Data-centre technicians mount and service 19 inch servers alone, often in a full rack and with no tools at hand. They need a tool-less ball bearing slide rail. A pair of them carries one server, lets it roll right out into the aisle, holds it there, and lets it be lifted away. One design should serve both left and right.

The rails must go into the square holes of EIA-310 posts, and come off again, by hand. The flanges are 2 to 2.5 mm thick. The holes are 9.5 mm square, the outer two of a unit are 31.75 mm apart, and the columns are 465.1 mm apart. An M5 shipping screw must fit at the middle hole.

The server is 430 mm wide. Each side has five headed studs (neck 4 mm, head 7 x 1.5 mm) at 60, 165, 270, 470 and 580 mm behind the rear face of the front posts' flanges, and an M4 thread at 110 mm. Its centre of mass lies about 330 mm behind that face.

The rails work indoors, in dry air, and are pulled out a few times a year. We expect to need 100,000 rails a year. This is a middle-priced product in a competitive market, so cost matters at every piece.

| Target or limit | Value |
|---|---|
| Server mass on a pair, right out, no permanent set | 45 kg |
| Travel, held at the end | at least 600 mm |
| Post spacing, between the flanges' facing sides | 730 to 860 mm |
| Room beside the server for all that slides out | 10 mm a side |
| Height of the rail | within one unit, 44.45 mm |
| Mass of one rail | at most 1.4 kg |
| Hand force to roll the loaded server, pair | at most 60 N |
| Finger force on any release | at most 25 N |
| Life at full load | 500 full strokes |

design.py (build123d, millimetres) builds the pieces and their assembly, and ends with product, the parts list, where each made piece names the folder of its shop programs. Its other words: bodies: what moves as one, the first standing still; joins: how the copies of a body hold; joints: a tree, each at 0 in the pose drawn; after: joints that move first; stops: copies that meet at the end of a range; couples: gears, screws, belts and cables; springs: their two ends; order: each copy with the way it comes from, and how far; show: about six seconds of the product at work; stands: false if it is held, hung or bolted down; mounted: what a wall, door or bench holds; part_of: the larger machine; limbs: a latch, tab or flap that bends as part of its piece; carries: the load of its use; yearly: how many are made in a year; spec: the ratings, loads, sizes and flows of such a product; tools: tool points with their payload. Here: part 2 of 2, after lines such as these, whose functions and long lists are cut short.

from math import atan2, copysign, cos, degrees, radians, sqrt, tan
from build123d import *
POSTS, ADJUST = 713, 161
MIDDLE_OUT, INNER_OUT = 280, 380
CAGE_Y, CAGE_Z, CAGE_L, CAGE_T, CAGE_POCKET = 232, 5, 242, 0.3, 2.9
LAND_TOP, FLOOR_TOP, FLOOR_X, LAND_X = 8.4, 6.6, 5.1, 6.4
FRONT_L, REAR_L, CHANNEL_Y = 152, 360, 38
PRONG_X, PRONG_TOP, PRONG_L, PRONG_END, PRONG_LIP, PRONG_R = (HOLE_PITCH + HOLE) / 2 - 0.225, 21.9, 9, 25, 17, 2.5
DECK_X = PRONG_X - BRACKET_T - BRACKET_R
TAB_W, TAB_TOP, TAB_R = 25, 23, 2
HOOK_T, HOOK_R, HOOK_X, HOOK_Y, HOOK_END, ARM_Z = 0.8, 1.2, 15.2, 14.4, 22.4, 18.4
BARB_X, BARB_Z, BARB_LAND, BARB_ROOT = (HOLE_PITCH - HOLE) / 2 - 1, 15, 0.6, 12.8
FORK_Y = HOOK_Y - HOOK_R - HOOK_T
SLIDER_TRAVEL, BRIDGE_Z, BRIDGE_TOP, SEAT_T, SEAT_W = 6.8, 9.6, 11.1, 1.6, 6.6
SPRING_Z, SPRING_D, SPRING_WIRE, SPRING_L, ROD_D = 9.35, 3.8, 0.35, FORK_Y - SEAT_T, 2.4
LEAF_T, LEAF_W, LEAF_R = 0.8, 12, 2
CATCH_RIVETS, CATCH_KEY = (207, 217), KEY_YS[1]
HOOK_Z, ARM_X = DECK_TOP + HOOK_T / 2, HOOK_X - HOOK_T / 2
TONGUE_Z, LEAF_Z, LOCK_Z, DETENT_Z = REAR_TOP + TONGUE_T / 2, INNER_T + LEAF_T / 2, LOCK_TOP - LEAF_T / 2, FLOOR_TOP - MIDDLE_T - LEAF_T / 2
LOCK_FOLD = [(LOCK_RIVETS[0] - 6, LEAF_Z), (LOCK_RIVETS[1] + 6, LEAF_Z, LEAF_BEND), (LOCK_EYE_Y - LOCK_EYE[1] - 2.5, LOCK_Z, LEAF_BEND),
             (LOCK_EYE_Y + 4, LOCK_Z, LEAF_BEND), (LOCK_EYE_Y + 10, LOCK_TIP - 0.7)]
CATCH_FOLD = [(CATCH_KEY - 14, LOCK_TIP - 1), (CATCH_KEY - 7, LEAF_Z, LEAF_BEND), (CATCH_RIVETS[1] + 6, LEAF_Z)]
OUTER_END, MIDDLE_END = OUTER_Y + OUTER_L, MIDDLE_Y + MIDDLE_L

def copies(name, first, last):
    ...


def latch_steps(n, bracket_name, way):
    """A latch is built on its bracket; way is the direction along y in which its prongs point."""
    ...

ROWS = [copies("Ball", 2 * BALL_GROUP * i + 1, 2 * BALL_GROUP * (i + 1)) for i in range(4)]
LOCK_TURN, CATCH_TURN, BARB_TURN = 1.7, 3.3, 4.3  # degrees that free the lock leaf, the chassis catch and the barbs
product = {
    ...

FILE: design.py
    "stops": [
        {"joint": "middle", "at": 0, "between": ["Middle rail-1", "Outer rail-1"]},
        {"joint": "middle", "at": MIDDLE_OUT, "between": ["Middle rail-1", "Outer rail-1"]},
        {"joint": "inner", "at": 0, "between": ["Pull tab-1", "End cap-1"]},
        {"joint": "inner", "at": INNER_OUT, "between": ["lock", "Middle rail-1"]},
        {"joint": "depth", "at": 0, "between": ["Rear bracket-1", "Outer rail-1"]},
        {"joint": "depth", "at": ADJUST, "between": ["Rear bracket-1", "Outer rail-1"]},
        {"joint": "front slider", "at": 0, "between": ["Slider-1", "Front bracket-1"]},
        {"joint": "front slider", "at": SLIDER_TRAVEL, "between": ["Slider-1", "Latch spring-1"]},
        {"joint": "rear slider", "at": 0, "between": ["Slider-2", "Rear bracket-1"]},
        {"joint": "rear slider", "at": SLIDER_TRAVEL, "between": ["Slider-2", "Latch spring-2"]},
    ],
    "limbs": [
        {"name": "lock", "of": "Lock leaf-1", "box": [[-LEAF_W, LOCK_FOLD[1][0], 0], [LEAF_W, LOCK_FOLD[-1][0] + 1, LAND_TOP]],
         "at": [0, *LOCK_FOLD[1][:2]], "axis": [-1, 0, 0], "range": [0, LOCK_TURN], "after": {"inner": INNER_OUT}},
        {"name": "catch", "of": "Chassis catch-1", "box": [[-LEAF_W, CATCH_FOLD[0][0] - 1, 0], [LEAF_W, CATCH_RIVETS[0] - 3, LAND_TOP]],
         "at": [0, CATCH_RIVETS[0] - 3, LEAF_Z], "axis": [-1, 0, 0], "range": [0, CATCH_TURN], "after": {"inner": INNER_OUT}},
        # the barbs of the rear latch spring spread in the same way
        *[{"name": name, "of": "Latch spring-1", "box": [[min(0, side * DECK_X), -PRONG_L - 1, BARB_Z - 0.1], [max(0, side * DECK_X), FORK_Y - 0.1, TAB_TOP]],
           "at": [side * ARM_X, HOOK_Y, ARM_Z], "axis": [0, 0, side], "range": [0, BARB_TURN], "after": {"front slider": SLIDER_TRAVEL}}
          for name, side in (("left barb", -1), ("right barb", 1))],
    ],
    "springs": [
        {"copy": "Slider spring-1", "from": ["front slider", [0, SEAT_T, SPRING_Z]], "to": ["frame", [0, FORK_Y, SPRING_Z]]},
        {"copy": "Slider spring-2", "from": ["rear slider", [0, POSTS - SEAT_T, SPRING_Z]], "to": ["rear", [0, POSTS - FORK_Y, SPRING_Z]]},
    ],
    "order": [
        # balls and strips lie in a fixture until the rail over them is on
        {"put": ["Ball cage-1"]},
        {"put": ROWS[2], "from": [-1, 0, 0], "travel": 10},
        {"put": ROWS[3], "from": [1, 0, 0], "travel": 10},
        {"put": ["Middle rail-1"], "from": [0, -1, 0], "travel": MIDDLE_END - CAGE_Y + 5},
        {"put": ["Detent leaf-1"], "from": [0, 0, -1], "travel": 20},
        {"put": copies("Detent rivet", 1, 2), "from": [0, 0, 1], "travel": 20},
        {"put": ROWS[0], "from": [-1, 0, 0], "travel": 10},
        {"put": ["Ball strip-1"], "from": [-1, 0, 0], "travel": 10},
        {"put": ROWS[1], "from": [1, 0, 0], "travel": 10},
        {"put": ["Ball strip-2"], "from": [1, 0, 0], "travel": 10},
        {"group": "outer", "steps": [
            {"put": ["Outer rail-1"]},
            {"group": "front", "steps": latch_steps(1, "Front bracket-1", -1)},
            {"put": ["@front"], "from": [0, -1, 0], "travel": FRONT_L},
            {"put": copies("Dome rivet", 1, 2), "from": [0, 0, 1], "travel": 20}]},
        {"put": ["@outer"], "from": [0, -1, 0], "travel": OUTER_END},
        {"group": "rear", "steps": latch_steps(2, "Rear bracket-1", 1) + [
            {"put": ["Tongue-1"], "from": [0, 0, 1], "travel": 20},
            {"put": copies("Stud", 1, 2), "from": [0, 0, 1], "travel": 20}]},
        {"put": ["@rear"], "from": [0, 1, 0], "travel": REAR_L},
        {"put": ["End cap-1"], "from": [0, -1, 0], "travel": 40},
        {"group": "inner", "steps": [
            {"put": ["Inner rail-1"]},
            {"put": ["Lock leaf-1", "Chassis catch-1"], "from": [0, 0, 1], "travel": 20},
            {"put": copies("Leaf rivet", 1, 4), "from": [0, 0, -1], "travel": 20},
            {"put": ["Pull tab-1"], "from": [0, -1, 0], "travel": 30},
            {"put": copies("Tab rivet", 1, 2), "from": [0, 0, -1], "travel": 20}]},
        {"put": ["@inner"], "from": [0, -1, 0], "travel": POSTS},
    ],
    "show": [
        {"move": {"front slider": SLIDER_TRAVEL, "rear slider": SLIDER_TRAVEL}, "seconds": 0.5},
        {"move": {"depth": 100}, "seconds": 0.8},
        {"move": {"front slider": 0, "rear slider": 0}, "seconds": 0.4},
        {"move": {"inner": INNER_OUT}, "seconds": 1.2},
        {"move": {"middle": MIDDLE_OUT}, "seconds": 1.1},
        {"move": {"lock": LOCK_TURN}, "seconds": 0.2},
        {"move": {"inner": 0}, "seconds": 1},
        {"move": {"lock": 0, "middle": 0, "depth": 0}, "seconds": 1},
    ],
    "carries": [{"on": ["Inner rail-1"], "newtons": 221, "way": [1, 0, 0]}],  # half of 45 kg; in the rack the rail stands on edge, with x upright
    "stands": False,
    "mounted": ["Front bracket-1", "Rear bracket-1"],
    "part_of": "19 inch server rack",

    "spec": {
        "size": [43.6, 731, 23], "grams": 1215, "rated_kg": 45,
        "mates": [["Front bracket-1", "rack 19 rail"], ["Rear bracket-1", "rack 19 rail"]],
        "swap": {"pull": [0, -1, 0], "grip": "Pull tab-1", "release": "lock", "tools": False},  # with a chassis on
    },
}
